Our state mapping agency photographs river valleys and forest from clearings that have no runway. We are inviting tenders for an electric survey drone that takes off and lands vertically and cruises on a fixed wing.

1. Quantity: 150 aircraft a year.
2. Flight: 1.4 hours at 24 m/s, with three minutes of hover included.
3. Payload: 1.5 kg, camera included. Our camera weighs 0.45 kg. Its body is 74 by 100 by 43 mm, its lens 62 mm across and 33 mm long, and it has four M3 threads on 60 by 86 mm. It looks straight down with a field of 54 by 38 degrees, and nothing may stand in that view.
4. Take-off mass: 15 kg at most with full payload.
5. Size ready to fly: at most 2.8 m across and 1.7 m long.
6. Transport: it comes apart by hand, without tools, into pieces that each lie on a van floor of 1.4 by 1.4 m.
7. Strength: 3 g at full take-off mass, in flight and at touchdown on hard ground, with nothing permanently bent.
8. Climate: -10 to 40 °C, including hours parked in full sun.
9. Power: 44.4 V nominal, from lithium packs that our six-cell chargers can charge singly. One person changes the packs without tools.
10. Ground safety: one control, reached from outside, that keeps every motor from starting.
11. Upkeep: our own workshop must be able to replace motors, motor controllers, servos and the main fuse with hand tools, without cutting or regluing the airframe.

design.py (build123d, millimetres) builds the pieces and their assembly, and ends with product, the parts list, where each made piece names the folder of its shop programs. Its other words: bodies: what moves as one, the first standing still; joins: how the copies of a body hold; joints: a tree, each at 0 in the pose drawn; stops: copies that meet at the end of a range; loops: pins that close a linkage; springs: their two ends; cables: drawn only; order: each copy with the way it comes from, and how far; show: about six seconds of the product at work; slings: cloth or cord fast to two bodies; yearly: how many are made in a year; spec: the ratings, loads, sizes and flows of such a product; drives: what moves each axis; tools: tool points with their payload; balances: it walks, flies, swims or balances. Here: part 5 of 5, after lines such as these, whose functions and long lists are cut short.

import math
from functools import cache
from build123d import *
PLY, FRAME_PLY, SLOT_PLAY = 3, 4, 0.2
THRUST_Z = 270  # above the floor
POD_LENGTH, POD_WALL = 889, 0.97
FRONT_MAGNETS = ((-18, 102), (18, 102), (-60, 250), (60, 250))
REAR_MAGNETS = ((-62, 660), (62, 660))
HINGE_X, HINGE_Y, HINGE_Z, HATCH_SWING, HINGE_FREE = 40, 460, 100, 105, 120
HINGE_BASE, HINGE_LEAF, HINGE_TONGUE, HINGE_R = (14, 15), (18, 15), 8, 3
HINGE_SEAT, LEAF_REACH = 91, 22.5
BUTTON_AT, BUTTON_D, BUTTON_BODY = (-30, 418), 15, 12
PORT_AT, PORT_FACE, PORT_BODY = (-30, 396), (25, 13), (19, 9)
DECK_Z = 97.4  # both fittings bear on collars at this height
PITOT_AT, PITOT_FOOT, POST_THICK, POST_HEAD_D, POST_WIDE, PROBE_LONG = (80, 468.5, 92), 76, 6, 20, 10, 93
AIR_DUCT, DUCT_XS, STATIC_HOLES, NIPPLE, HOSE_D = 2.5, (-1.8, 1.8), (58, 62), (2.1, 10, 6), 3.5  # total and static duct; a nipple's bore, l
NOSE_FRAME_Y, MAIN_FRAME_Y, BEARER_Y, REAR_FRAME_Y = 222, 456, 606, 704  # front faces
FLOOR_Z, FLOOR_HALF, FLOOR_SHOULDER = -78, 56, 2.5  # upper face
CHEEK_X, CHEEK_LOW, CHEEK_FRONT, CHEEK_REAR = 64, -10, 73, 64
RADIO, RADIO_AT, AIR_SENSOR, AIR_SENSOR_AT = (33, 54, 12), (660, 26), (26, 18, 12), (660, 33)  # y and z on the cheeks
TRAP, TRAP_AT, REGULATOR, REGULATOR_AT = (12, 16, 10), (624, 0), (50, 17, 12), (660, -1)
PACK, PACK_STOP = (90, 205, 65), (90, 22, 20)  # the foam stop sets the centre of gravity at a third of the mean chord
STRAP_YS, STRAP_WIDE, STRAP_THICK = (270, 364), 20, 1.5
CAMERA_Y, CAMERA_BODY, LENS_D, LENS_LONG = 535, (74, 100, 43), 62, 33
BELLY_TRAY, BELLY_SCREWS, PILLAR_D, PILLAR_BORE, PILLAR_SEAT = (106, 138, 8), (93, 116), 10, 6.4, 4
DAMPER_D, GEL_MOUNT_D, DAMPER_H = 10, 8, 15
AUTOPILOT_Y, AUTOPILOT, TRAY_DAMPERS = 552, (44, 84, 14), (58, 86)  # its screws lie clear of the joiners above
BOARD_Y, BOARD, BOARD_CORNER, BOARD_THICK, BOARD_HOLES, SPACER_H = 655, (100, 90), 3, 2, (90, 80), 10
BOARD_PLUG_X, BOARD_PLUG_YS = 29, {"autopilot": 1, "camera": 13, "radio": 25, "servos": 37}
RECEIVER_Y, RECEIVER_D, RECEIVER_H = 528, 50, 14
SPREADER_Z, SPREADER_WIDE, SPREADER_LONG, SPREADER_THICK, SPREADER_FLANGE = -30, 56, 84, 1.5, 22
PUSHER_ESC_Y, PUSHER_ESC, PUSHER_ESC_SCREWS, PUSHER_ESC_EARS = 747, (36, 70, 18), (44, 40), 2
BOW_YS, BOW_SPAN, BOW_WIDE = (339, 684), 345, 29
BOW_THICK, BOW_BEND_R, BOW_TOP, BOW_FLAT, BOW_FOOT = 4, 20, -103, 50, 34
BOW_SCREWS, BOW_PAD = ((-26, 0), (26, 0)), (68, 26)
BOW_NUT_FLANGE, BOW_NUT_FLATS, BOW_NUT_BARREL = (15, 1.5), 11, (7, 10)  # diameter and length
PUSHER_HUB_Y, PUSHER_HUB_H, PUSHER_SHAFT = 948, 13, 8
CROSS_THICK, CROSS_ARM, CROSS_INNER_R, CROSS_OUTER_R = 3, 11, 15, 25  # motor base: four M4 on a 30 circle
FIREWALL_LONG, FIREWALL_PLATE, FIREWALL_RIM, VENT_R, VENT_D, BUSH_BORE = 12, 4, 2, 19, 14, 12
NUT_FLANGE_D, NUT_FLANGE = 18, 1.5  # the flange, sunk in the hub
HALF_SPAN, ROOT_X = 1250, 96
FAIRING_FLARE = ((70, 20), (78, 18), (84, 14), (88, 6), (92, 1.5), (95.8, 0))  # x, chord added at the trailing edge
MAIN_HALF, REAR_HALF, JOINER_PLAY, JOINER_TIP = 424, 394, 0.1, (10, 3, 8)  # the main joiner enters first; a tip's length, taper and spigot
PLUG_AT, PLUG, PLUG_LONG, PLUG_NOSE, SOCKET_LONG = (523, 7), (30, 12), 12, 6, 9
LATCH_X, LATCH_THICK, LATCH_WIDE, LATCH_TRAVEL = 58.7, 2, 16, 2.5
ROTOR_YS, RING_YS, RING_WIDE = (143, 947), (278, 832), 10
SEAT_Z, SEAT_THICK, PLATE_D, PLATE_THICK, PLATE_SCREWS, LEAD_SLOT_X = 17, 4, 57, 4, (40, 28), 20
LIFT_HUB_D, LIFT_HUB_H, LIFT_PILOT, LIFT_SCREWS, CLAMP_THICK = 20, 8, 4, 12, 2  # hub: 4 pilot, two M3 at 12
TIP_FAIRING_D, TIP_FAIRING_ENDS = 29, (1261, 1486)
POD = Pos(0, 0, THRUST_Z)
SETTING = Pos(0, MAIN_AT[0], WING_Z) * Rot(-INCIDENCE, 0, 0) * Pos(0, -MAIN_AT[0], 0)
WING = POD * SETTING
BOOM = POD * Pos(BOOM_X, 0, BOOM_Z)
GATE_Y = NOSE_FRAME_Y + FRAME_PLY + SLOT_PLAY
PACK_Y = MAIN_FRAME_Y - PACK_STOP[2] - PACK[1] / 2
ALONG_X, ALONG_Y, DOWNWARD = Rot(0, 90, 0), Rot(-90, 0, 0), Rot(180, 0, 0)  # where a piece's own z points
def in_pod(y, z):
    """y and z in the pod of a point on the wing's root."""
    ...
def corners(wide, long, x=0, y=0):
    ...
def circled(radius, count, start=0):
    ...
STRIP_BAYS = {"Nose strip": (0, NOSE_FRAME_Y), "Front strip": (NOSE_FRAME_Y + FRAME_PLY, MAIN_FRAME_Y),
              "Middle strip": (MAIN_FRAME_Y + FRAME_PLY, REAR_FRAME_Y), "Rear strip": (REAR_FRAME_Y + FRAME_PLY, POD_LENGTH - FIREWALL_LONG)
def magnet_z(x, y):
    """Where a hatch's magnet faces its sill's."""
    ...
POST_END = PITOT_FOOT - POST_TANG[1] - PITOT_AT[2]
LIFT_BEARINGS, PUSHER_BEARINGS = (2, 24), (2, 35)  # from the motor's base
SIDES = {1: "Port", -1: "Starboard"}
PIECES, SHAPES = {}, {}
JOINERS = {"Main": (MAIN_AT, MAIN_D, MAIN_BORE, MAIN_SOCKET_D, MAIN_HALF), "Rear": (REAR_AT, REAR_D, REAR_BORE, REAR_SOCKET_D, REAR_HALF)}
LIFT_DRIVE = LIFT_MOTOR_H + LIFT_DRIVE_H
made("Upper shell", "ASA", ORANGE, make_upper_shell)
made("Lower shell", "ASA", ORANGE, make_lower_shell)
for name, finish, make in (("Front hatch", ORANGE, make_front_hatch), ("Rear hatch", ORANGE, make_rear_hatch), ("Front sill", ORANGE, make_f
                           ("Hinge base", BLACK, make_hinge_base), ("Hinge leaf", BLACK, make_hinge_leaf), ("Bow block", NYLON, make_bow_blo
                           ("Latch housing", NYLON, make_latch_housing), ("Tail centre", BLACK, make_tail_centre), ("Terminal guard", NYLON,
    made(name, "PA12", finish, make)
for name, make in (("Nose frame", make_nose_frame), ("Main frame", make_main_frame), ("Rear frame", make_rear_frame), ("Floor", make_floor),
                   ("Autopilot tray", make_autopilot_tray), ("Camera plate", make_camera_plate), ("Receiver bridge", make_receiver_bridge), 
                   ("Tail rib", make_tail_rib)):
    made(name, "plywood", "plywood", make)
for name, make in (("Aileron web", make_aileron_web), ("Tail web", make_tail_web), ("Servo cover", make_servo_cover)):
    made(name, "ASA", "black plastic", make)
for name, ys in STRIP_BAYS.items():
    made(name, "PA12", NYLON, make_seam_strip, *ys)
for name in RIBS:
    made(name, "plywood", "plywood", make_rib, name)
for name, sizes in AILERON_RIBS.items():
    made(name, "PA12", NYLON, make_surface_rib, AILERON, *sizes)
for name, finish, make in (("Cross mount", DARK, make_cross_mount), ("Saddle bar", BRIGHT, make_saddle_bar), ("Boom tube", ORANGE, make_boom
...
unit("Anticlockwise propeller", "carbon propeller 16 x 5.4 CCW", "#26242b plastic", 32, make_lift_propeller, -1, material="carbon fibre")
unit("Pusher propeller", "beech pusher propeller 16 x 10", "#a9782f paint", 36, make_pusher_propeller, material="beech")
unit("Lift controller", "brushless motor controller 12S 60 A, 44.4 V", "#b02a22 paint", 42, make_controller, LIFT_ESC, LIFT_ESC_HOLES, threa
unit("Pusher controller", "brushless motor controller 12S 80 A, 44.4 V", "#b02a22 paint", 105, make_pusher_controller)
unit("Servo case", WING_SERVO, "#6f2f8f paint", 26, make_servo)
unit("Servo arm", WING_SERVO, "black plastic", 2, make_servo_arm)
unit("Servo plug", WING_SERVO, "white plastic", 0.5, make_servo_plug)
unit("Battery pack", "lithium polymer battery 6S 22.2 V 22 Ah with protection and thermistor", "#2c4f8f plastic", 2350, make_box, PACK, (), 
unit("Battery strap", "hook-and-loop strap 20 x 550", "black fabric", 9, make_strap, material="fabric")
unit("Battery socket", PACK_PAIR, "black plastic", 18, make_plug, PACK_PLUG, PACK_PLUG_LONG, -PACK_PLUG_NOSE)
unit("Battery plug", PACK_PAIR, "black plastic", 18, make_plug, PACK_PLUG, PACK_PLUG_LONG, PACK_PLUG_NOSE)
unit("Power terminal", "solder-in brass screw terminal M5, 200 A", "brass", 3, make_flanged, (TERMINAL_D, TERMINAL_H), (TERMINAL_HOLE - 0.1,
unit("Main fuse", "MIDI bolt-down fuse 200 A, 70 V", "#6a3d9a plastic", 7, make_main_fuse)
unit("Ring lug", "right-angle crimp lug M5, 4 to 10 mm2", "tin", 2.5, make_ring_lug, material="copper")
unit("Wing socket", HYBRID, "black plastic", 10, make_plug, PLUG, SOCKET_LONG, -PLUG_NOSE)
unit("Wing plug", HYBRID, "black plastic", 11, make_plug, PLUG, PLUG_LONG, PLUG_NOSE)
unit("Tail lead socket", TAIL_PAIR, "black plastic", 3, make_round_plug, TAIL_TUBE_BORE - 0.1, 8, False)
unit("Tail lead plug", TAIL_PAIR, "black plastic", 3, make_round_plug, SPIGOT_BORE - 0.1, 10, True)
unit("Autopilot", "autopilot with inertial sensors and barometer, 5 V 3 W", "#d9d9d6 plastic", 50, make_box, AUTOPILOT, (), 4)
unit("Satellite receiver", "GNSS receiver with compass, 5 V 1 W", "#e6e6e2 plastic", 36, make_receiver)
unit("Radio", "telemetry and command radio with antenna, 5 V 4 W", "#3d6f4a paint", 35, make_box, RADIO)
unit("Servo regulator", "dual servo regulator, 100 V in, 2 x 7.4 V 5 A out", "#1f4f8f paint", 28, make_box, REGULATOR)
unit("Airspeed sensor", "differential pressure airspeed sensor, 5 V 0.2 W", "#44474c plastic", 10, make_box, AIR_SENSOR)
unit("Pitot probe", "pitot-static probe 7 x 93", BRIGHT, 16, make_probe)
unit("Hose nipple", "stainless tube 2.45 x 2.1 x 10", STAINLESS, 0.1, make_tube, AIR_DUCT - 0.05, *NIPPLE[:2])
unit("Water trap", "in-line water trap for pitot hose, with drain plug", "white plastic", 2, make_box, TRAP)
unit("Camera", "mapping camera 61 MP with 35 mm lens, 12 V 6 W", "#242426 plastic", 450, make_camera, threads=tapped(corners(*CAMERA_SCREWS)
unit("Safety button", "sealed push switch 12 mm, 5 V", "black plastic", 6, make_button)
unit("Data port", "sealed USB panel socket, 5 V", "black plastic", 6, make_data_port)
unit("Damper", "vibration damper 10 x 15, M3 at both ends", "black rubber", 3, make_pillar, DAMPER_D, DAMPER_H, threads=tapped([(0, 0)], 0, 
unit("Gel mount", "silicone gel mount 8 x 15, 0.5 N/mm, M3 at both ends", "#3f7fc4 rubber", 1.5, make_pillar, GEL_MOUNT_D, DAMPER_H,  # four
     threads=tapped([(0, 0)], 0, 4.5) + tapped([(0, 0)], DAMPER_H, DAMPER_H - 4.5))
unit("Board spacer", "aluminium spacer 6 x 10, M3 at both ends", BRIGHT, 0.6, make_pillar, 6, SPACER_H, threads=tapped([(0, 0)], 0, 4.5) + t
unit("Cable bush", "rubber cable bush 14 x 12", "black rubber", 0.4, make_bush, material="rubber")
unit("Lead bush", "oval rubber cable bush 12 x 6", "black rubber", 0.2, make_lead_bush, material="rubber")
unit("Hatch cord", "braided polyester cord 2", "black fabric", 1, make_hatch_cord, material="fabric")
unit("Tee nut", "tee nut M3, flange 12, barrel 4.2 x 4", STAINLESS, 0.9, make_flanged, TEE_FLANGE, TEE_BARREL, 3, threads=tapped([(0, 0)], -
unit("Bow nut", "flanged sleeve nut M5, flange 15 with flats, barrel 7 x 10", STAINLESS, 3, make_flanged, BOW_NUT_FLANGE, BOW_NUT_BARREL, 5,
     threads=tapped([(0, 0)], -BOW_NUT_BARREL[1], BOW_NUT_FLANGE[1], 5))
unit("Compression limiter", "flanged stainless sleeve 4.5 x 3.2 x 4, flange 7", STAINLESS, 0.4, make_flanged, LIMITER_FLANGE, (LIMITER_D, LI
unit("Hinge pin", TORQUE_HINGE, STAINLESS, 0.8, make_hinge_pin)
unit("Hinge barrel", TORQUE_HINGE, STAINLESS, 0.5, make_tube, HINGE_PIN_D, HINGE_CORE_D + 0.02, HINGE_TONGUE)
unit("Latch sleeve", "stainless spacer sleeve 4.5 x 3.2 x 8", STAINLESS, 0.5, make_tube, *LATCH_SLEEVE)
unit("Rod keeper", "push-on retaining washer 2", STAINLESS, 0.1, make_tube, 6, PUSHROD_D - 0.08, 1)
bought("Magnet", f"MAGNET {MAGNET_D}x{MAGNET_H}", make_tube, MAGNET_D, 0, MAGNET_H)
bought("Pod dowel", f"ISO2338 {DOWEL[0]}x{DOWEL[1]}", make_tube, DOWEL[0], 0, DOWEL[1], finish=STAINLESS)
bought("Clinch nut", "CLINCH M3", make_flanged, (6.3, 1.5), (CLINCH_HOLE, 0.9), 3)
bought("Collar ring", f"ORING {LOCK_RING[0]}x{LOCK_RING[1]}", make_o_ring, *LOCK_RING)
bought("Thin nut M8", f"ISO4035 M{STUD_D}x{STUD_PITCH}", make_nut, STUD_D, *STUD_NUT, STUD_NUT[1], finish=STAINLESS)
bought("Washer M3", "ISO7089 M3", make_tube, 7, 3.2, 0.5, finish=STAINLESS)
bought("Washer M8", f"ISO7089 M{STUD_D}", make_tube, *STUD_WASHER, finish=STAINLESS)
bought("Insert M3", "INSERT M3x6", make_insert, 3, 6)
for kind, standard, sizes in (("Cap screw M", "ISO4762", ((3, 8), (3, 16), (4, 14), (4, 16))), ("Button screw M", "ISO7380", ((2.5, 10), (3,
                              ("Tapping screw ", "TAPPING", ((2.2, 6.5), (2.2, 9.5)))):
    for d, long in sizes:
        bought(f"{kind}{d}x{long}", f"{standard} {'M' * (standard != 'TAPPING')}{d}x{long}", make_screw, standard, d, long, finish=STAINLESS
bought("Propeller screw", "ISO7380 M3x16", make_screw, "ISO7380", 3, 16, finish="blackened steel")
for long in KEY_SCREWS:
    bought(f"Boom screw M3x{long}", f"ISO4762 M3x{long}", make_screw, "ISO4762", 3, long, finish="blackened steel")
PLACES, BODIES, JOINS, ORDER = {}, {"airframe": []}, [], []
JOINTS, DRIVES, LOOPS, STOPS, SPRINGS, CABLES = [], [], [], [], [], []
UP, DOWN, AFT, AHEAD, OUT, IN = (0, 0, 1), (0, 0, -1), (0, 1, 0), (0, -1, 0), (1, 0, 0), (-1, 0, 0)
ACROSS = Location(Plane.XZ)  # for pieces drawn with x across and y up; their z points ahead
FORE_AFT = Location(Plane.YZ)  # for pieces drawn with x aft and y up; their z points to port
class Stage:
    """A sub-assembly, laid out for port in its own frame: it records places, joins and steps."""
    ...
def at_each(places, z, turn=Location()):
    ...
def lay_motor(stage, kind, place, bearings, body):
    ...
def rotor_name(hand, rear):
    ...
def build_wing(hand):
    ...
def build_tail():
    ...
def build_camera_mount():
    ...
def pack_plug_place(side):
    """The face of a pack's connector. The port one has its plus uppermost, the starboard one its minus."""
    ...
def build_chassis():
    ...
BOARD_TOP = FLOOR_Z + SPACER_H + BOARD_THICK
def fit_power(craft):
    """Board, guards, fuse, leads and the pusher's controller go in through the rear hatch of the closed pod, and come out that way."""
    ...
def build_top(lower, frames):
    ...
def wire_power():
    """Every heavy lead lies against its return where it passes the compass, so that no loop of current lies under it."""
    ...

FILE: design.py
def wire_pod():
    harness, (plug_y, plug_z), pilot_z = Stage("harness", POD), in_pod(*PLUG_AT), CHEEK_LOW + DAMPER_H + PLY + AUTOPILOT[2] / 2
    pilot_front, pilot_back = AUTOPILOT_Y - AUTOPILOT[1] / 2, AUTOPILOT_Y + AUTOPILOT[1] / 2
    for hand in SIDES:
        harness.within(hand=hand).lead(3.5, "white", (FAIRING_FLARE[-1][0] - SOCKET_LONG, plug_y, plug_z), (46, plug_y, plug_z), (46, plug_y, pilot_z), (AUTOPILOT[0] / 2, plug_y, pilot_z))
    for x, z, colour in ((-2.7, -VENT_R - 1.5, "yellow"), (0, 3.1 - VENT_R, "blue"), (2.7, -VENT_R - 1.5, "green")):
        harness.lead(5.2, colour, (x, PUSHER_ESC_Y + PUSHER_ESC[1] / 2, z), (x, POD_LENGTH + CROSS_THICK + (6 if x else 0), z))
    harness.lead(2, "white", (-8, pilot_back, pilot_z), (-8, 716, pilot_z), (-8, 716, SPREADER_Z + PUSHER_ESC[2]))
    for name, colour, z in (("autopilot", "yellow", pilot_z - 2), ("radio", "green", pilot_z + 2)):
        x, y = BOARD_PLUG_X, BOARD_Y + BOARD_PLUG_YS[name]
        harness.lead(3, colour, (x, y, BOARD_TOP), (x, y, z), (16, 620, z), (16, pilot_back, z))
    x, (y, z), plug = REGULATOR[2] / 2 - CHEEK_X, REGULATOR_AT, (BOARD_PLUG_X, BOARD_Y + BOARD_PLUG_YS["servos"])
    harness.lead(3, "red", (*plug, BOARD_TOP), (*plug, z), (x, REAR_FRAME_Y - 7, z), (x, y + REGULATOR[0] / 2, z))
    harness.lead(3.5, "red", (x, y - REGULATOR[0] / 2, z), (x, 618, z), (-16, 612, pilot_z), (-16, pilot_back, pilot_z))
    x, y = BOARD_PLUG_X, BOARD_Y + BOARD_PLUG_YS["camera"]
    harness.lead(2.5, "grey", (x, y, BOARD_TOP), (x, y, -36), (-19, 640, -36), (-19, CAMERA_Y + CAMERA_BODY[1] / 2, -36))
    harness.lead(2, "grey", (8, pilot_back, pilot_z), (8, 611, pilot_z), (8, 611, -22), (8, CAMERA_Y + CAMERA_BODY[1] / 2, -22))
    harness.lead(2.5, "black", (0, RECEIVER_Y + RECEIVER_D / 2, CHEEK_FRONT + 6), (0, 570, CHEEK_FRONT + 6), (0, 612, 60), (0, 612, pilot_z), (0, pilot_back, pilot_z))
    harness.lead(2.5, "grey", (6 - CHEEK_X, 633, 26), (6 - CHEEK_X, 618, 26), (-42, 596, 22), (-42, 566, pilot_z), (-AUTOPILOT[0] / 2, 566, pilot_z))
    (y, z), x = AIR_SENSOR_AT, CHEEK_X - TRAP[2] / 2
    harness.lead(2, "grey", (x, y - AIR_SENSOR[0] / 2, z), (x, 625, z), (42, 596, 22), (42, 566, pilot_z), (AUTOPILOT[0] / 2, 566, pilot_z))

    # Both hoses dip below the sensor, and the one from the probe's mouth runs through the water trap
    nipple, port = PITOT_AT[2] + POST_END - NIPPLE[2], z - AIR_SENSOR[1] / 2
    hose = lambda dx, z: [(PITOT_AT[0] + dx, PITOT_AT[1], nipple), (74 + 1.3 * dx, PITOT_AT[1], 36), (74 + 1.3 * dx, PITOT_AT[1], z), (x, 502, z)]
    harness.lead(HOSE_D, "white", *hose(DUCT_XS[0], 4), (x, TRAP_AT[0] - TRAP[0] / 2, 4))
    harness.lead(HOSE_D, "white", (x, TRAP_AT[0] + TRAP[0] / 2, 4), (x, y + 7, 4), (x, y + 7, port))
    harness.lead(HOSE_D, "blue", *hose(DUCT_XS[1], 11), (x, y - 7, 11), (x, y - 7, port))
    for (x, y), z, end_x in ((BUTTON_AT, DECK_Z - 22, -8), (PORT_AT, DECK_Z - 18, -16)):
        harness.lead(2, "black", (x, y, z), (x, y, 66 if end_x > -10 else 61), (end_x, 445, 66 if end_x > -10 else 61), (end_x, 469, 66 if end_x > -10 else 61), (end_x, 469, pilot_z), (end_x, pilot_front, pilot_z))

def build_aircraft():
    craft = Stage("aircraft", POD)
    lower = craft.put("Lower shell")
    strips = [craft.within(hand=hand).put(name, Location(), UP, 40, "z", glue=[lower]) for name in STRIP_BAYS for hand in SIDES]
    blocks = craft.each("Bow block", [Pos(0, y, 0) for y in BOW_YS], UP, 120, glue=[lower])
    for y, bow_block in zip(BOW_YS, blocks):
        craft.screws("Bow nut", at_each([(x, y) for x, _ in BOW_SCREWS], BOW_TOP + BOW_NUT_BARREL[1]), 120, glue=[bow_block])
    bearer = craft.put("Floor bearer", Pos(0, BEARER_Y + FRAME_PLY, 0) * ACROSS, UP, 120, glue=[lower])
    chassis, floor, frames, cheeks = build_chassis()
    craft.take(chassis, UP, 130)
    JOINS.extend([[floor, copy, "glue"] for copy in (*blocks, bearer)] + [[copy, lower, "glue"] for copy in frames])
    rear_face = Pos(0, POD_LENGTH, 0) * ALONG_Y
    firewall = craft.put("Firewall", rear_face, UP, 70, glue=[lower])
    craft.put("Cable bush", Pos(0, 0, -VENT_R) * rear_face, AHEAD, 20, glue=[firewall])
    top, upper = build_top(lower, [*frames, *strips, firewall])
    craft.take(top, UP, 120)
    craft.each("Landing bow", [Pos(0, y, -THRUST_Z) for y in BOW_YS], DOWN, 40)
    craft.screws("Button screw M5x16", at_each([(x, y) for y in BOW_YS for x, _ in BOW_SCREWS], BOW_TOP - BOW_THICK, DOWNWARD), 160)
    craft.take(build_camera_mount(), DOWN, 90)
    craft.screws("Cap screw M3x8", at_each(corners(*BELLY_SCREWS, y=CAMERA_Y), FLOOR_Z - PLY - PILLAR_SEAT, DOWNWARD), 40)

    fairings = []
    for hand, side in SIDES.items():
        root = Stage("aircraft", WING, hand, steps=craft.steps)
        fairings.append(root.put(f"{side} root fairing", Location(), OUT, 40, glue=[upper]))
        root.put("Wing socket", Pos(FAIRING_FLARE[-1][0], *PLUG_AT) * FORE_AFT, OUT, 30, "y", glue=fairings[-1:])
    for name, (at, *_, half) in JOINERS.items():
        joiner = craft.put(f"{name} joiner", SETTING * Pos(-half, *at) * ALONG_X, OUT, 560, glue=cheeks + fairings)
        for hand in SIDES:
            craft.within(SETTING, hand).put(f"{name} joiner tip", Pos(half, *at) * ALONG_X, OUT, 20, glue=[joiner])
    mast = Stage("post with its nipples", POD * Pos(*PITOT_AT))
    post = mast.put("Probe post", ACROSS, glue=fairings[:1])
    mast.each("Hose nipple", [Pos(x, 0, POST_END - NIPPLE[2]) for x in DUCT_XS], DOWN, 20, glue=[post])
    craft.take(mast, UP, 50)
    craft.put("Pitot probe", Pos(*PITOT_AT) * Pos(0, -POST_THICK / 2, 0) * ACROSS, AHEAD, 30, glue=[post])

    pusher = Stage("pusher drive", POD * rear_face)
    motor = pusher.step(lay_motor(pusher, "Pusher", Pos(0, 0, CROSS_THICK), PUSHER_BEARINGS, "pusher"))
    pusher.put("Cross mount", Location(), DOWN, 20)
    pusher.screws("Button screw M4x8", at_each(circled(CROSS_INNER_R, 4, 45), 0, DOWNWARD), 20)
    aft = craft.within(rear_face)
    aft.take(pusher, UP, 30)
    aft.screws("Button screw M3x6", at_each(circled(CROSS_OUTER_R, 4, 45), CROSS_THICK), 100)
    aft.hinge("pusher", "pusher", (0, 0, PUSHER_HUB_Y - POD_LENGTH), UP)
    DRIVES.append({"joint": "pusher", "by": motor[:2], "rated": 0.9, "peak": 1.8, "speed": 51000, "brake": False})

    fit_power(craft)

    # The packs go in first: their weight keeps the pod on its bows while it has only one wing
    packs = []
    for k in (0, 1):
        packs += craft.step([craft.lay("Battery pack", Pos(0, PACK_Y, FLOOR_Z + k * PACK[2]))], path=[[0, -80, 0], [0, 0, 220]])
    craft.put("Battery gate", Pos(0, GATE_Y + FRAME_PLY, 0) * ACROSS, UP, 190, rests=[floor])
    craft.step([craft.lay("Battery strap", Pos(0, y, FLOOR_Z), tie=[*packs, floor]) for y in STRAP_YS], in_place="threaded")
    for k, hand in enumerate(SIDES, 1):
        craft.within(hand=hand).take(build_wing(hand), OUT, MAIN_HALF, aside={f"Latch plate-{k}": [0, 0, -LATCH_TRAVEL]})
    craft.take(build_tail(), AFT, 60)

    # The propellers go on before the packs are plugged in, so that no hand is on the blades of a live motor
    hub_z = SEAT_Z + PLATE_THICK + LIFT_DRIVE
    for hand in SIDES:
        for rear in (0, 1):
            top = Stage("aircraft", BOOM * Pos(0, ROTOR_YS[rear], 0), hand, rotor_name(hand, rear), craft.steps)
            top.put("Clockwise propeller" if (hand > 0) != rear else "Anticlockwise propeller", Pos(0, 0, hub_z), UP, 40)
            top.put("Propeller plate", Pos(0, 0, hub_z + LIFT_HUB_H), UP, 30)
            top.screws("Propeller screw", at_each(circled(LIFT_SCREWS / 2, 2), hub_z + LIFT_HUB_H + CLAMP_THICK), 40)
    shaft = craft.within(Pos(0, PUSHER_HUB_Y, 0) * ALONG_Y, body="pusher")
    shaft.put("Pusher propeller", Location(), UP, 50)
    shaft.put("Propeller nut", Pos(0, 0, PUSHER_HUB_H - NUT_FLANGE), UP, 30)

    for side in SIDES:
        craft.step([craft.lay("Battery plug", pack_plug_place(side) * Rot(0, 180, 0))], path=[[0, -14, 0], [-side * 45, 0, 0], [0, 0, 140]])

    for name, magnets in (("Rear hatch", REAR_MAGNETS), ("Front hatch", FRONT_MAGNETS)):
        lid = Stage(name.lower() + " build", POD, body=name.lower())
        hatch = lid.put(name)
        lid.each("Magnet", [Pos(x, y, magnet_z(x, y)) for x, y in magnets], DOWN, 60, glue=[hatch])
        if name == "Rear hatch":
            lid.each("Hinge leaf", [Pos(x, HINGE_Y, HINGE_Z) for x in (HINGE_X, -HINGE_X)], UP, 30, glue=[hatch])
            lid.screws("Tapping screw 2.2x9.5", at_each([(x, HINGE_Y + LEAF_REACH) for x in (HINGE_X, -HINGE_X)], HINGE_Z - HINGE_R - 4.5, DOWNWARD))
        craft.take(lid, UP, 60)
    for k, hand in enumerate(SIDES, 1):
        knuckle = craft.within(Pos(HINGE_X, HINGE_Y, HINGE_Z) * ALONG_X, hand)
        pin = knuckle.lay("Hinge pin", glue=[f"Hinge base-{k}"])
        knuckle.step([pin, knuckle.lay("Hinge barrel", Pos(0, 0, -HINGE_TONGUE / 2), body="rear hatch", glue=[f"Hinge leaf-{k}"])], UP, 20)
    x, y = FRONT_MAGNETS[0]
    JOINTS.append({"name": "front hatch", "type": "slide", "on": "airframe", "moves": "front hatch", "at": craft.point((x, y, magnet_z(x, y))), "axis": UP, "range": [0, 60], "loose": True})
    craft.hinge("rear hatch", "rear hatch", (0, HINGE_Y, HINGE_Z), OUT, range=[0, HATCH_SWING], holds_by=["Hinge barrel-1", "Hinge pin-1"])
    STOPS.append({"joint": "rear hatch", "at": 0, "between": ["Rear hatch-1", "Rear sill-1"]})
    craft.step([craft.lay("Hatch cord", tie=[cheeks[0], "Rear hatch-1"])], in_place="tied")

    wire_power()
    wire_pod()
    ORDER.extend(craft.steps)


@cache
def shape(name):
    make, sizes = SHAPES[name]
    return make(*sizes)


def copies(name):
    return [place * shape(name) for place in PLACES[name]]


build_aircraft()

if __name__ == "__main__":
    assembly = Compound(children=[
        PLACES["Lower shell"][0] * shape("Lower shell"),  # Lower shell-1
        *copies("Nose strip"),  # Nose strip
        *copies("Front strip"),  # Front strip
        *copies("Middle strip"),  # Middle strip
        *copies("Rear strip"),  # Rear strip
        *copies("Bow block"),  # Bow block
        *copies("Bow nut"),  # Bow nut
        PLACES["Floor bearer"][0] * shape("Floor bearer"),  # Floor bearer-1
        PLACES["Floor"][0] * shape("Floor"),  # Floor-1
        PLACES["Main frame"][0] * shape("Main frame"),  # Main frame-1
        PLACES["Nose frame"][0] * shape("Nose frame"),  # Nose frame-1
        PLACES["Battery stop"][0] * shape("Battery stop"),  # Battery stop-1
        *copies("Battery socket"),  # Battery socket
        *copies("Tee nut"),  # Tee nut
        *copies("Board spacer"),  # Board spacer
        *copies("Button screw M3x6"),  # Button screw M3x6
        PLACES["Shelf"][0] * shape("Shelf"),  # Shelf-1
        *copies("Gel mount"),  # Gel mount
        PLACES["Autopilot tray"][0] * shape("Autopilot tray"),  # Autopilot tray-1
        PLACES["Autopilot"][0] * shape("Autopilot"),  # Autopilot-1
        *copies("Cheek"),  # Cheek
        PLACES["Airspeed sensor"][0] * shape("Airspeed sensor"),  # Airspeed sensor-1
        PLACES["Water trap"][0] * shape("Water trap"),  # Water trap-1
        *copies("Latch housing"),  # Latch housing
        *copies("Latch spring"),  # Latch spring
        *copies("Latch plate"),  # Latch plate
        *copies("Latch sleeve"),  # Latch sleeve
        *copies("Washer M3"),  # Washer M3
        *copies("Cap screw M3x16"),  # Cap screw M3x16
        PLACES["Radio"][0] * shape("Radio"),  # Radio-1
        PLACES["Servo regulator"][0] * shape("Servo regulator"),  # Servo regulator-1
        PLACES["Receiver bridge"][0] * shape("Receiver bridge"),  # Receiver bridge-1
        PLACES["Satellite receiver"][0] * shape("Satellite receiver"),  # Satellite receiver-1
        PLACES["Rear frame"][0] * shape("Rear frame"),  # Rear frame-1
        PLACES["Heat spreader"][0] * shape("Heat spreader"),  # Heat spreader-1
        *copies("Clinch nut"),  # Clinch nut
        *copies("Cap screw M3x8"),  # Cap screw M3x8
        PLACES["Firewall"][0] * shape("Firewall"),  # Firewall-1
        PLACES["Cable bush"][0] * shape("Cable bush"),  # Cable bush-1
        PLACES["Upper shell"][0] * shape("Upper shell"),  # Upper shell-1
        PLACES["Front sill"][0] * shape("Front sill"),  # Front sill-1
        PLACES["Rear sill"][0] * shape("Rear sill"),  # Rear sill-1
        PLACES["Deck"][0] * shape("Deck"),  # Deck-1
        *copies("Magnet"),  # Magnet
        PLACES["Safety button"][0] * shape("Safety button"),  # Safety button-1
        PLACES["Data port"][0] * shape("Data port"),  # Data port-1
        *copies("Hinge base"),  # Hinge base
        *copies("Tapping screw 2.2x6.5"),  # Tapping screw 2.2x6.5
        *copies("Landing bow"),  # Landing bow
        *copies("Button screw M5x16"),  # Button screw M5x16
        PLACES["Camera tray"][0] * shape("Camera tray"),  # Camera tray-1
        *copies("Damper"),  # Damper
        PLACES["Camera"][0] * shape("Camera"),  # Camera-1
        PLACES["Camera plate"][0] * shape("Camera plate"),  # Camera plate-1
        PLACES["Port root fairing"][0] * shape("Port root fairing"),  # Port root fairing-1
        *copies("Wing socket"),  # Wing socket
        PLACES["Starboard root fairing"][0] * shape("Starboard root fairing"),  # Starboard root fairing-1
        PLACES["Main joiner"][0] * shape("Main joiner"),  # Main joiner-1
        *copies("Main joiner tip"),  # Main joiner tip
        PLACES["Rear joiner"][0] * shape("Rear joiner"),  # Rear joiner-1
        *copies("Rear joiner tip"),  # Rear joiner tip
        PLACES["Probe post"][0] * shape("Probe post"),  # Probe post-1
        *copies("Hose nipple"),  # Hose nipple
        PLACES["Pitot probe"][0] * shape("Pitot probe"),  # Pitot probe-1
        PLACES["Pusher stator"][0] * shape("Pusher stator"),  # Pusher stator-1
        PLACES["Pusher rotor"][0] * shape("Pusher rotor"),  # Pusher rotor-1
        *copies("Pusher bearing"),  # Pusher bearing
        PLACES["Cross mount"][0] * shape("Cross mount"),  # Cross mount-1
        *copies("Button screw M4x8"),  # Button screw M4x8
        PLACES["Distribution board"][0] * shape("Distribution board"),  # Distribution board-1
        *copies("Power terminal"),  # Power terminal
        *copies("Terminal guard"),  # Terminal guard
        PLACES["Main fuse"][0] * shape("Main fuse"),  # Main fuse-1
        *copies("Button screw M5x8"),  # Button screw M5x8
        *copies("Ring lug"),  # Ring lug
        PLACES["Pusher controller"][0] * shape("Pusher controller"),  # Pusher controller-1
        *copies("Battery pack"),  # Battery pack
        PLACES["Battery gate"][0] * shape("Battery gate"),  # Battery gate-1
        *copies("Battery strap"),  # Battery strap
        *copies("Main socket"),  # Main socket
        *copies("Rear socket"),  # Rear socket
        *copies("Root rib"),  # Root rib
        *copies("Stud plate"),  # Stud plate
        *copies("First bay rib"),  # First bay rib
        *copies("Inner rib"),  # Inner rib
        *copies("Second bay rib"),  # Second bay rib
        *copies("Inner boom rib"),  # Inner boom rib
        PLACES["Port boom block"][0] * shape("Port boom block"),  # Port boom block-1
        *copies("Outer boom rib"),  # Outer boom rib
        *copies("Wing stud"),  # Wing stud
        *copies("Thin nut M8"),  # Thin nut M8
        *copies("Washer M8"),  # Washer M8
        *copies("Wing plug"),  # Wing plug
        *copies("Saddle bar"),  # Saddle bar
        *copies("Wing spar"),  # Wing spar
        *copies("Aileron web"),  # Aileron web
        *copies("Inner hinge rib"),  # Inner hinge rib
        *copies("Middle rib"),  # Middle rib
        *copies("Outer rib"),  # Outer rib
        *copies("Outer hinge rib"),  # Outer hinge rib
        PLACES["Port lower skin"][0] * shape("Port lower skin"),  # Port lower skin-1
        PLACES["Port servo frame"][0] * shape("Port servo frame"),  # Port servo frame-1
        PLACES["Port nose core"][0] * shape("Port nose core"),  # Port nose core-1
        PLACES["Port rear core"][0] * shape("Port rear core"),  # Port rear core-1
        PLACES["Port outer core"][0] * shape("Port outer core"),  # Port outer core-1
        *copies("Starboard aileron skin"),  # Starboard aileron skin
        *copies("Inner aileron rib"),  # Inner aileron rib
        *copies("Aileron horn rib"),  # Aileron horn rib
        *copies("Third aileron rib"),  # Third aileron rib
        *copies("Fourth aileron rib"),  # Fourth aileron rib
        *copies("Fifth aileron rib"),  # Fifth aileron rib
        *copies("Sixth aileron rib"),  # Sixth aileron rib
        *copies("Outer aileron rib"),  # Outer aileron rib
        *copies("Port aileron skin"),  # Port aileron skin
        *copies("Aileron horn"),  # Aileron horn
        *copies("Aileron rod"),  # Aileron rod
        PLACES["Port wing tip"][0] * shape("Port wing tip"),  # Port wing tip-1
        PLACES["Port upper skin"][0] * shape("Port upper skin"),  # Port upper skin-1
        *copies("Servo case"),  # Servo case
        *copies("Servo arm"),  # Servo arm
        *copies("Servo plug"),  # Servo plug
        *copies("Servo cover"),  # Servo cover
        *copies("Pushrod"),  # Pushrod
        *copies("Rod keeper"),  # Rod keeper
        *copies("Saddle"),  # Saddle
        *copies("Cap screw M4x14"),  # Cap screw M4x14
        *copies("Boom tube"),  # Boom tube
        *copies("Front pylon"),  # Front pylon
        *copies("Middle pylon"),  # Middle pylon
        *copies("Rear pylon"),  # Rear pylon
        *copies("Front motor pod"),  # Front motor pod
        *copies("Insert M3"),  # Insert M3
        *copies("Boom ring"),  # Boom ring
        *copies("Motor tube"),  # Motor tube
        *copies("Pod dowel"),  # Pod dowel
        *copies("Lift stator"),  # Lift stator
        *copies("Lift rotor"),  # Lift rotor
        *copies("Lift bearing"),  # Lift bearing
        *copies("Motor plate"),  # Motor plate
        *copies("Lead bush"),  # Lead bush
        *copies("Compression limiter"),  # Compression limiter
        *copies("Cooling panel"),  # Cooling panel
        *copies("Lift controller"),  # Lift controller
        *copies("Rear motor pod"),  # Rear motor pod
        *copies("Tail tube"),  # Tail tube
        *copies("Tail lead socket"),  # Tail lead socket
        *copies("Tail socket"),  # Tail socket
        *copies("Collar ring"),  # Collar ring
        *copies("Boom screw M3x35"),  # Boom screw M3x35
        *copies("Boom screw M3x25"),  # Boom screw M3x25
        *copies("Half ring"),  # Half ring
        *copies("Cap screw M4x16"),  # Cap screw M4x16
        PLACES["Starboard boom block"][0] * shape("Starboard boom block"),  # Starboard boom block-1
        PLACES["Starboard lower skin"][0] * shape("Starboard lower skin"),  # Starboard lower skin-1
        PLACES["Starboard servo frame"][0] * shape("Starboard servo frame"),  # Starboard servo frame-1
        PLACES["Starboard nose core"][0] * shape("Starboard nose core"),  # Starboard nose core-1
        PLACES["Starboard rear core"][0] * shape("Starboard rear core"),  # Starboard rear core-1
        PLACES["Starboard outer core"][0] * shape("Starboard outer core"),  # Starboard outer core-1
        PLACES["Starboard wing tip"][0] * shape("Starboard wing tip"),  # Starboard wing tip-1
        PLACES["Starboard upper skin"][0] * shape("Starboard upper skin"),  # Starboard upper skin-1
        PLACES["Port tail elbow"][0] * shape("Port tail elbow"),  # Port tail elbow-1
        *copies("Tail spar"),  # Tail spar
        *copies("Tail rib"),  # Tail rib
        *copies("Tail web"),  # Tail web
        *copies("Port ruddervator skin"),  # Port ruddervator skin
        *copies("Ruddervator rib"),  # Ruddervator rib
        *copies("Ruddervator fork"),  # Ruddervator fork
        *copies("Ruddervator horn"),  # Ruddervator horn
        *copies("Ruddervator rod"),  # Ruddervator rod
        *copies("Tail spigot"),  # Tail spigot
        *copies("Tail lead plug"),  # Tail lead plug
        *copies("Tail collar"),  # Tail collar
        PLACES["Port tail fairing"][0] * shape("Port tail fairing"),  # Port tail fairing-1
        PLACES["Port lower tail skin"][0] * shape("Port lower tail skin"),  # Port lower tail skin-1
        *copies("Tail servo frame"),  # Tail servo frame
        *copies("Tail nose strip"),  # Tail nose strip
        PLACES["Port upper tail skin"][0] * shape("Port upper tail skin"),  # Port upper tail skin-1
        *copies("Tail rod"),  # Tail rod
        PLACES["Starboard tail elbow"][0] * shape("Starboard tail elbow"),  # Starboard tail elbow-1
        *copies("Starboard ruddervator skin"),  # Starboard ruddervator skin
        PLACES["Starboard tail fairing"][0] * shape("Starboard tail fairing"),  # Starboard tail fairing-1
        PLACES["Starboard lower tail skin"][0] * shape("Starboard lower tail skin"),  # Starboard lower tail skin-1
        PLACES["Starboard upper tail skin"][0] * shape("Starboard upper tail skin"),  # Starboard upper tail skin-1
        PLACES["Tail centre"][0] * shape("Tail centre"),  # Tail centre-1
        *copies("Button screw M2.5x10"),  # Button screw M2.5x10
        *copies("Clockwise propeller"),  # Clockwise propeller
        *copies("Propeller plate"),  # Propeller plate
        *copies("Propeller screw"),  # Propeller screw
        *copies("Anticlockwise propeller"),  # Anticlockwise propeller
        PLACES["Pusher propeller"][0] * shape("Pusher propeller"),  # Pusher propeller-1
        PLACES["Propeller nut"][0] * shape("Propeller nut"),  # Propeller nut-1
        *copies("Battery plug"),  # Battery plug
        PLACES["Rear hatch"][0] * shape("Rear hatch"),  # Rear hatch-1
        *copies("Hinge leaf"),  # Hinge leaf
        *copies("Tapping screw 2.2x9.5"),  # Tapping screw 2.2x9.5
        PLACES["Front hatch"][0] * shape("Front hatch"),  # Front hatch-1
        *copies("Hinge pin"),  # Hinge pin
        *copies("Hinge barrel"),  # Hinge barrel
        PLACES["Hatch cord"][0] * shape("Hatch cord"),  # Hatch cord-1
    ])

ROTORS = [rotor_name(hand, rear) for hand in SIDES for rear in (0, 1)]
SPIN = dict(zip(ROTORS, (-1, 1, -1, 1)))  # about each side's own axis: diagonal rotors turn alike

product = {
    "name": "VTOL fixed-wing survey drone",
    "yearly": 150,
    "pieces": PIECES,
    "bodies": BODIES,
    # The inserts ("press") are heat-set, and the battery straps ("tie") close by hook and loop
    # Autopilot, receiver, radio, servo regulator, airspeed sensor and water trap ("glue") stick on foam tape, the button and the data port on sealant that can be cut
    # Every screw in a metal thread, the studs' thin nuts and the propeller nut get threadlocker, for which there is no join
    "joins": JOINS,
    # Magnets hold both hatches shut, four the "loose" front one and two the rear one; they lie well ahead of the nail notches, which lift with 12 N
    "joints": JOINTS,
    "loops": LOOPS,
    "stops": STOPS,
    "springs": SPRINGS,
    "slings": [["Hatch cord-1", "airframe", "rear hatch"]],
    "drives": DRIVES,
    "tools": [{"on": "Camera plate-1", "at": [0, CAMERA_Y, THRUST_Z + FLOOR_Z + DAMPER_H], "payload_kg": 1.5}],  # the 0.45 kg camera counts toward it
    "balances": True,
    # Main rail, 44.4 V, 50 A in hover and 176 A at the five motors' full rating: two 6S packs, put in series by the link between their 200 A sockets (the plugs are the isolator),
    #   and a twisted 8 AWG pair down the port side to the distribution board. There a shunt measures them, and a 200 A bolt-down fuse guards the motors' bus alone.
    #   All eight heavy leads end in ring lugs, pair by pair on neighbouring terminals, each in its stall of a guard.
    #   Each wing: a 10 AWG pair, 82 A peak, through the 100 A root and boom connectors; then a 14 AWG pair to each 60 A controller and three phases to its lift motor.
    #   Plus (red) takes the aft pole of all four connectors and minus (black) the forward one; the starboard ones are turned over, so that plus is the same contact in each.
    #   Pusher: a 12 AWG pair to its 80 A controller, and three phases through the firewall. All five motors are sensorless and brake through their windings.
    # All else draws ahead of the main fuse, each rail through a small fuse in a holder and a 100 V converter; a clamp holds spikes to 87 V:
    #   Two servo rails, 7.4 V 5 A each, one for the ailerons and one for the ruddervators, from the servo regulator to the autopilot's servo outputs; on through each wing's
    #   white loom and the orange three-core leads to the plugs of the four servos and their potentiometers.
    #   Avionics rail, 5 V 1 A, with the current and voltage signals, to the autopilot, which falls back on a servo rail. It feeds receiver and compass, airspeed sensor
    #   and data port by one multicore lead each, and commands the controllers through the white leads. The safety button on its arming input cuts all five motors.
    #   Radio rail, 5 V 1 A, through the autopilot's telemetry port. Payload rail, 12 V 1 A, to the camera, which the autopilot triggers.
    #   No plug fits another's outlet on the board: autopilot JST PH with 6 pins, radio ZH with 4, camera XH with 2, and the servo regulator's 44.4 V VH with 3.
    # Two hoses bring total and static pressure from the probe to the airspeed sensor.
    # The small plugs on the leads of motors, controllers, avionics and camera, the slack that lets a servo out of its bay, and the packs' balance leads are not drawn
    "cables": CABLES,
    # Leads are pulled in before each skin is closed; sockets and connectors are bonded while mated; the collars are screwed home after the tail has slid on
    "order": ORDER,
    "show": [
        {"move": {name: 1080 * way for name, way in SPIN.items()}, "seconds": 2, "steady": True},
        {"move": {**{name: 1800 * way for name, way in SPIN.items()}, "pusher": 720, "port ruddervator": 20, "starboard ruddervator": 20}, "seconds": 1.4, "steady": True},
        {"move": {"pusher": 1440, "port aileron": 18, "starboard aileron": -18, "port ruddervator": 22, "starboard ruddervator": -22}, "seconds": 1, "steady": True},
        {"move": {"pusher": 2160, "port aileron": -18, "starboard aileron": 18, "port ruddervator": -22, "starboard ruddervator": 22}, "seconds": 1, "steady": True},
        {"move": {"pusher": 2880, "port aileron": 0, "starboard aileron": 0, "port ruddervator": 0, "starboard ruddervator": 0}, "seconds": 1, "steady": True},
    ],
    "spec": {
        "size": [2 * HALF_SPAN, TIP_FAIRING_ENDS[1], None],
        "grams": 12500,
        "volts": 44.4, "watts": 550, "run_hours": 1.4,  # the mean of a flight at 24 m/s, 1.3 times the stalling speed, with three minutes of hover
        "loads": [*({"on": f"Lift stator-{k}", "newtons": 56, "way": UP} for k in (1, 2)),  # full thrust, on the port boom; the other is its mirror image
                  {"on": "Middle rib-1", "newtons": 110, "way": UP}, {"on": "Tail centre-1", "newtons": 50, "way": DOWN},  # the outer wing's lift at 3 g; the tail at full throw
                  {"on": "Pusher stator-1", "newtons": 55, "way": AHEAD}, {"on": "Camera plate-1", "newtons": 45, "way": DOWN}],  # full thrust; the payload at 3 g
        "flows": [{"of": "air", "bar": 0.01, "bore": bore_d, "in": [PITOT_AT[0] + x, PITOT_AT[1] - ahead, THRUST_Z + PITOT_AT[2] + z], "out": [PITOT_AT[0] + duct, PITOT_AT[1], THRUST_Z + PITOT_AT[2] + POST_END + 5]}
                  for bore_d, (x, ahead, z), duct in zip((2, 1), ((0, PROBE_LONG, 0), (2, POST_THICK / 2 + STATIC_HOLES[0], 2)), DUCT_XS)],
    },
}
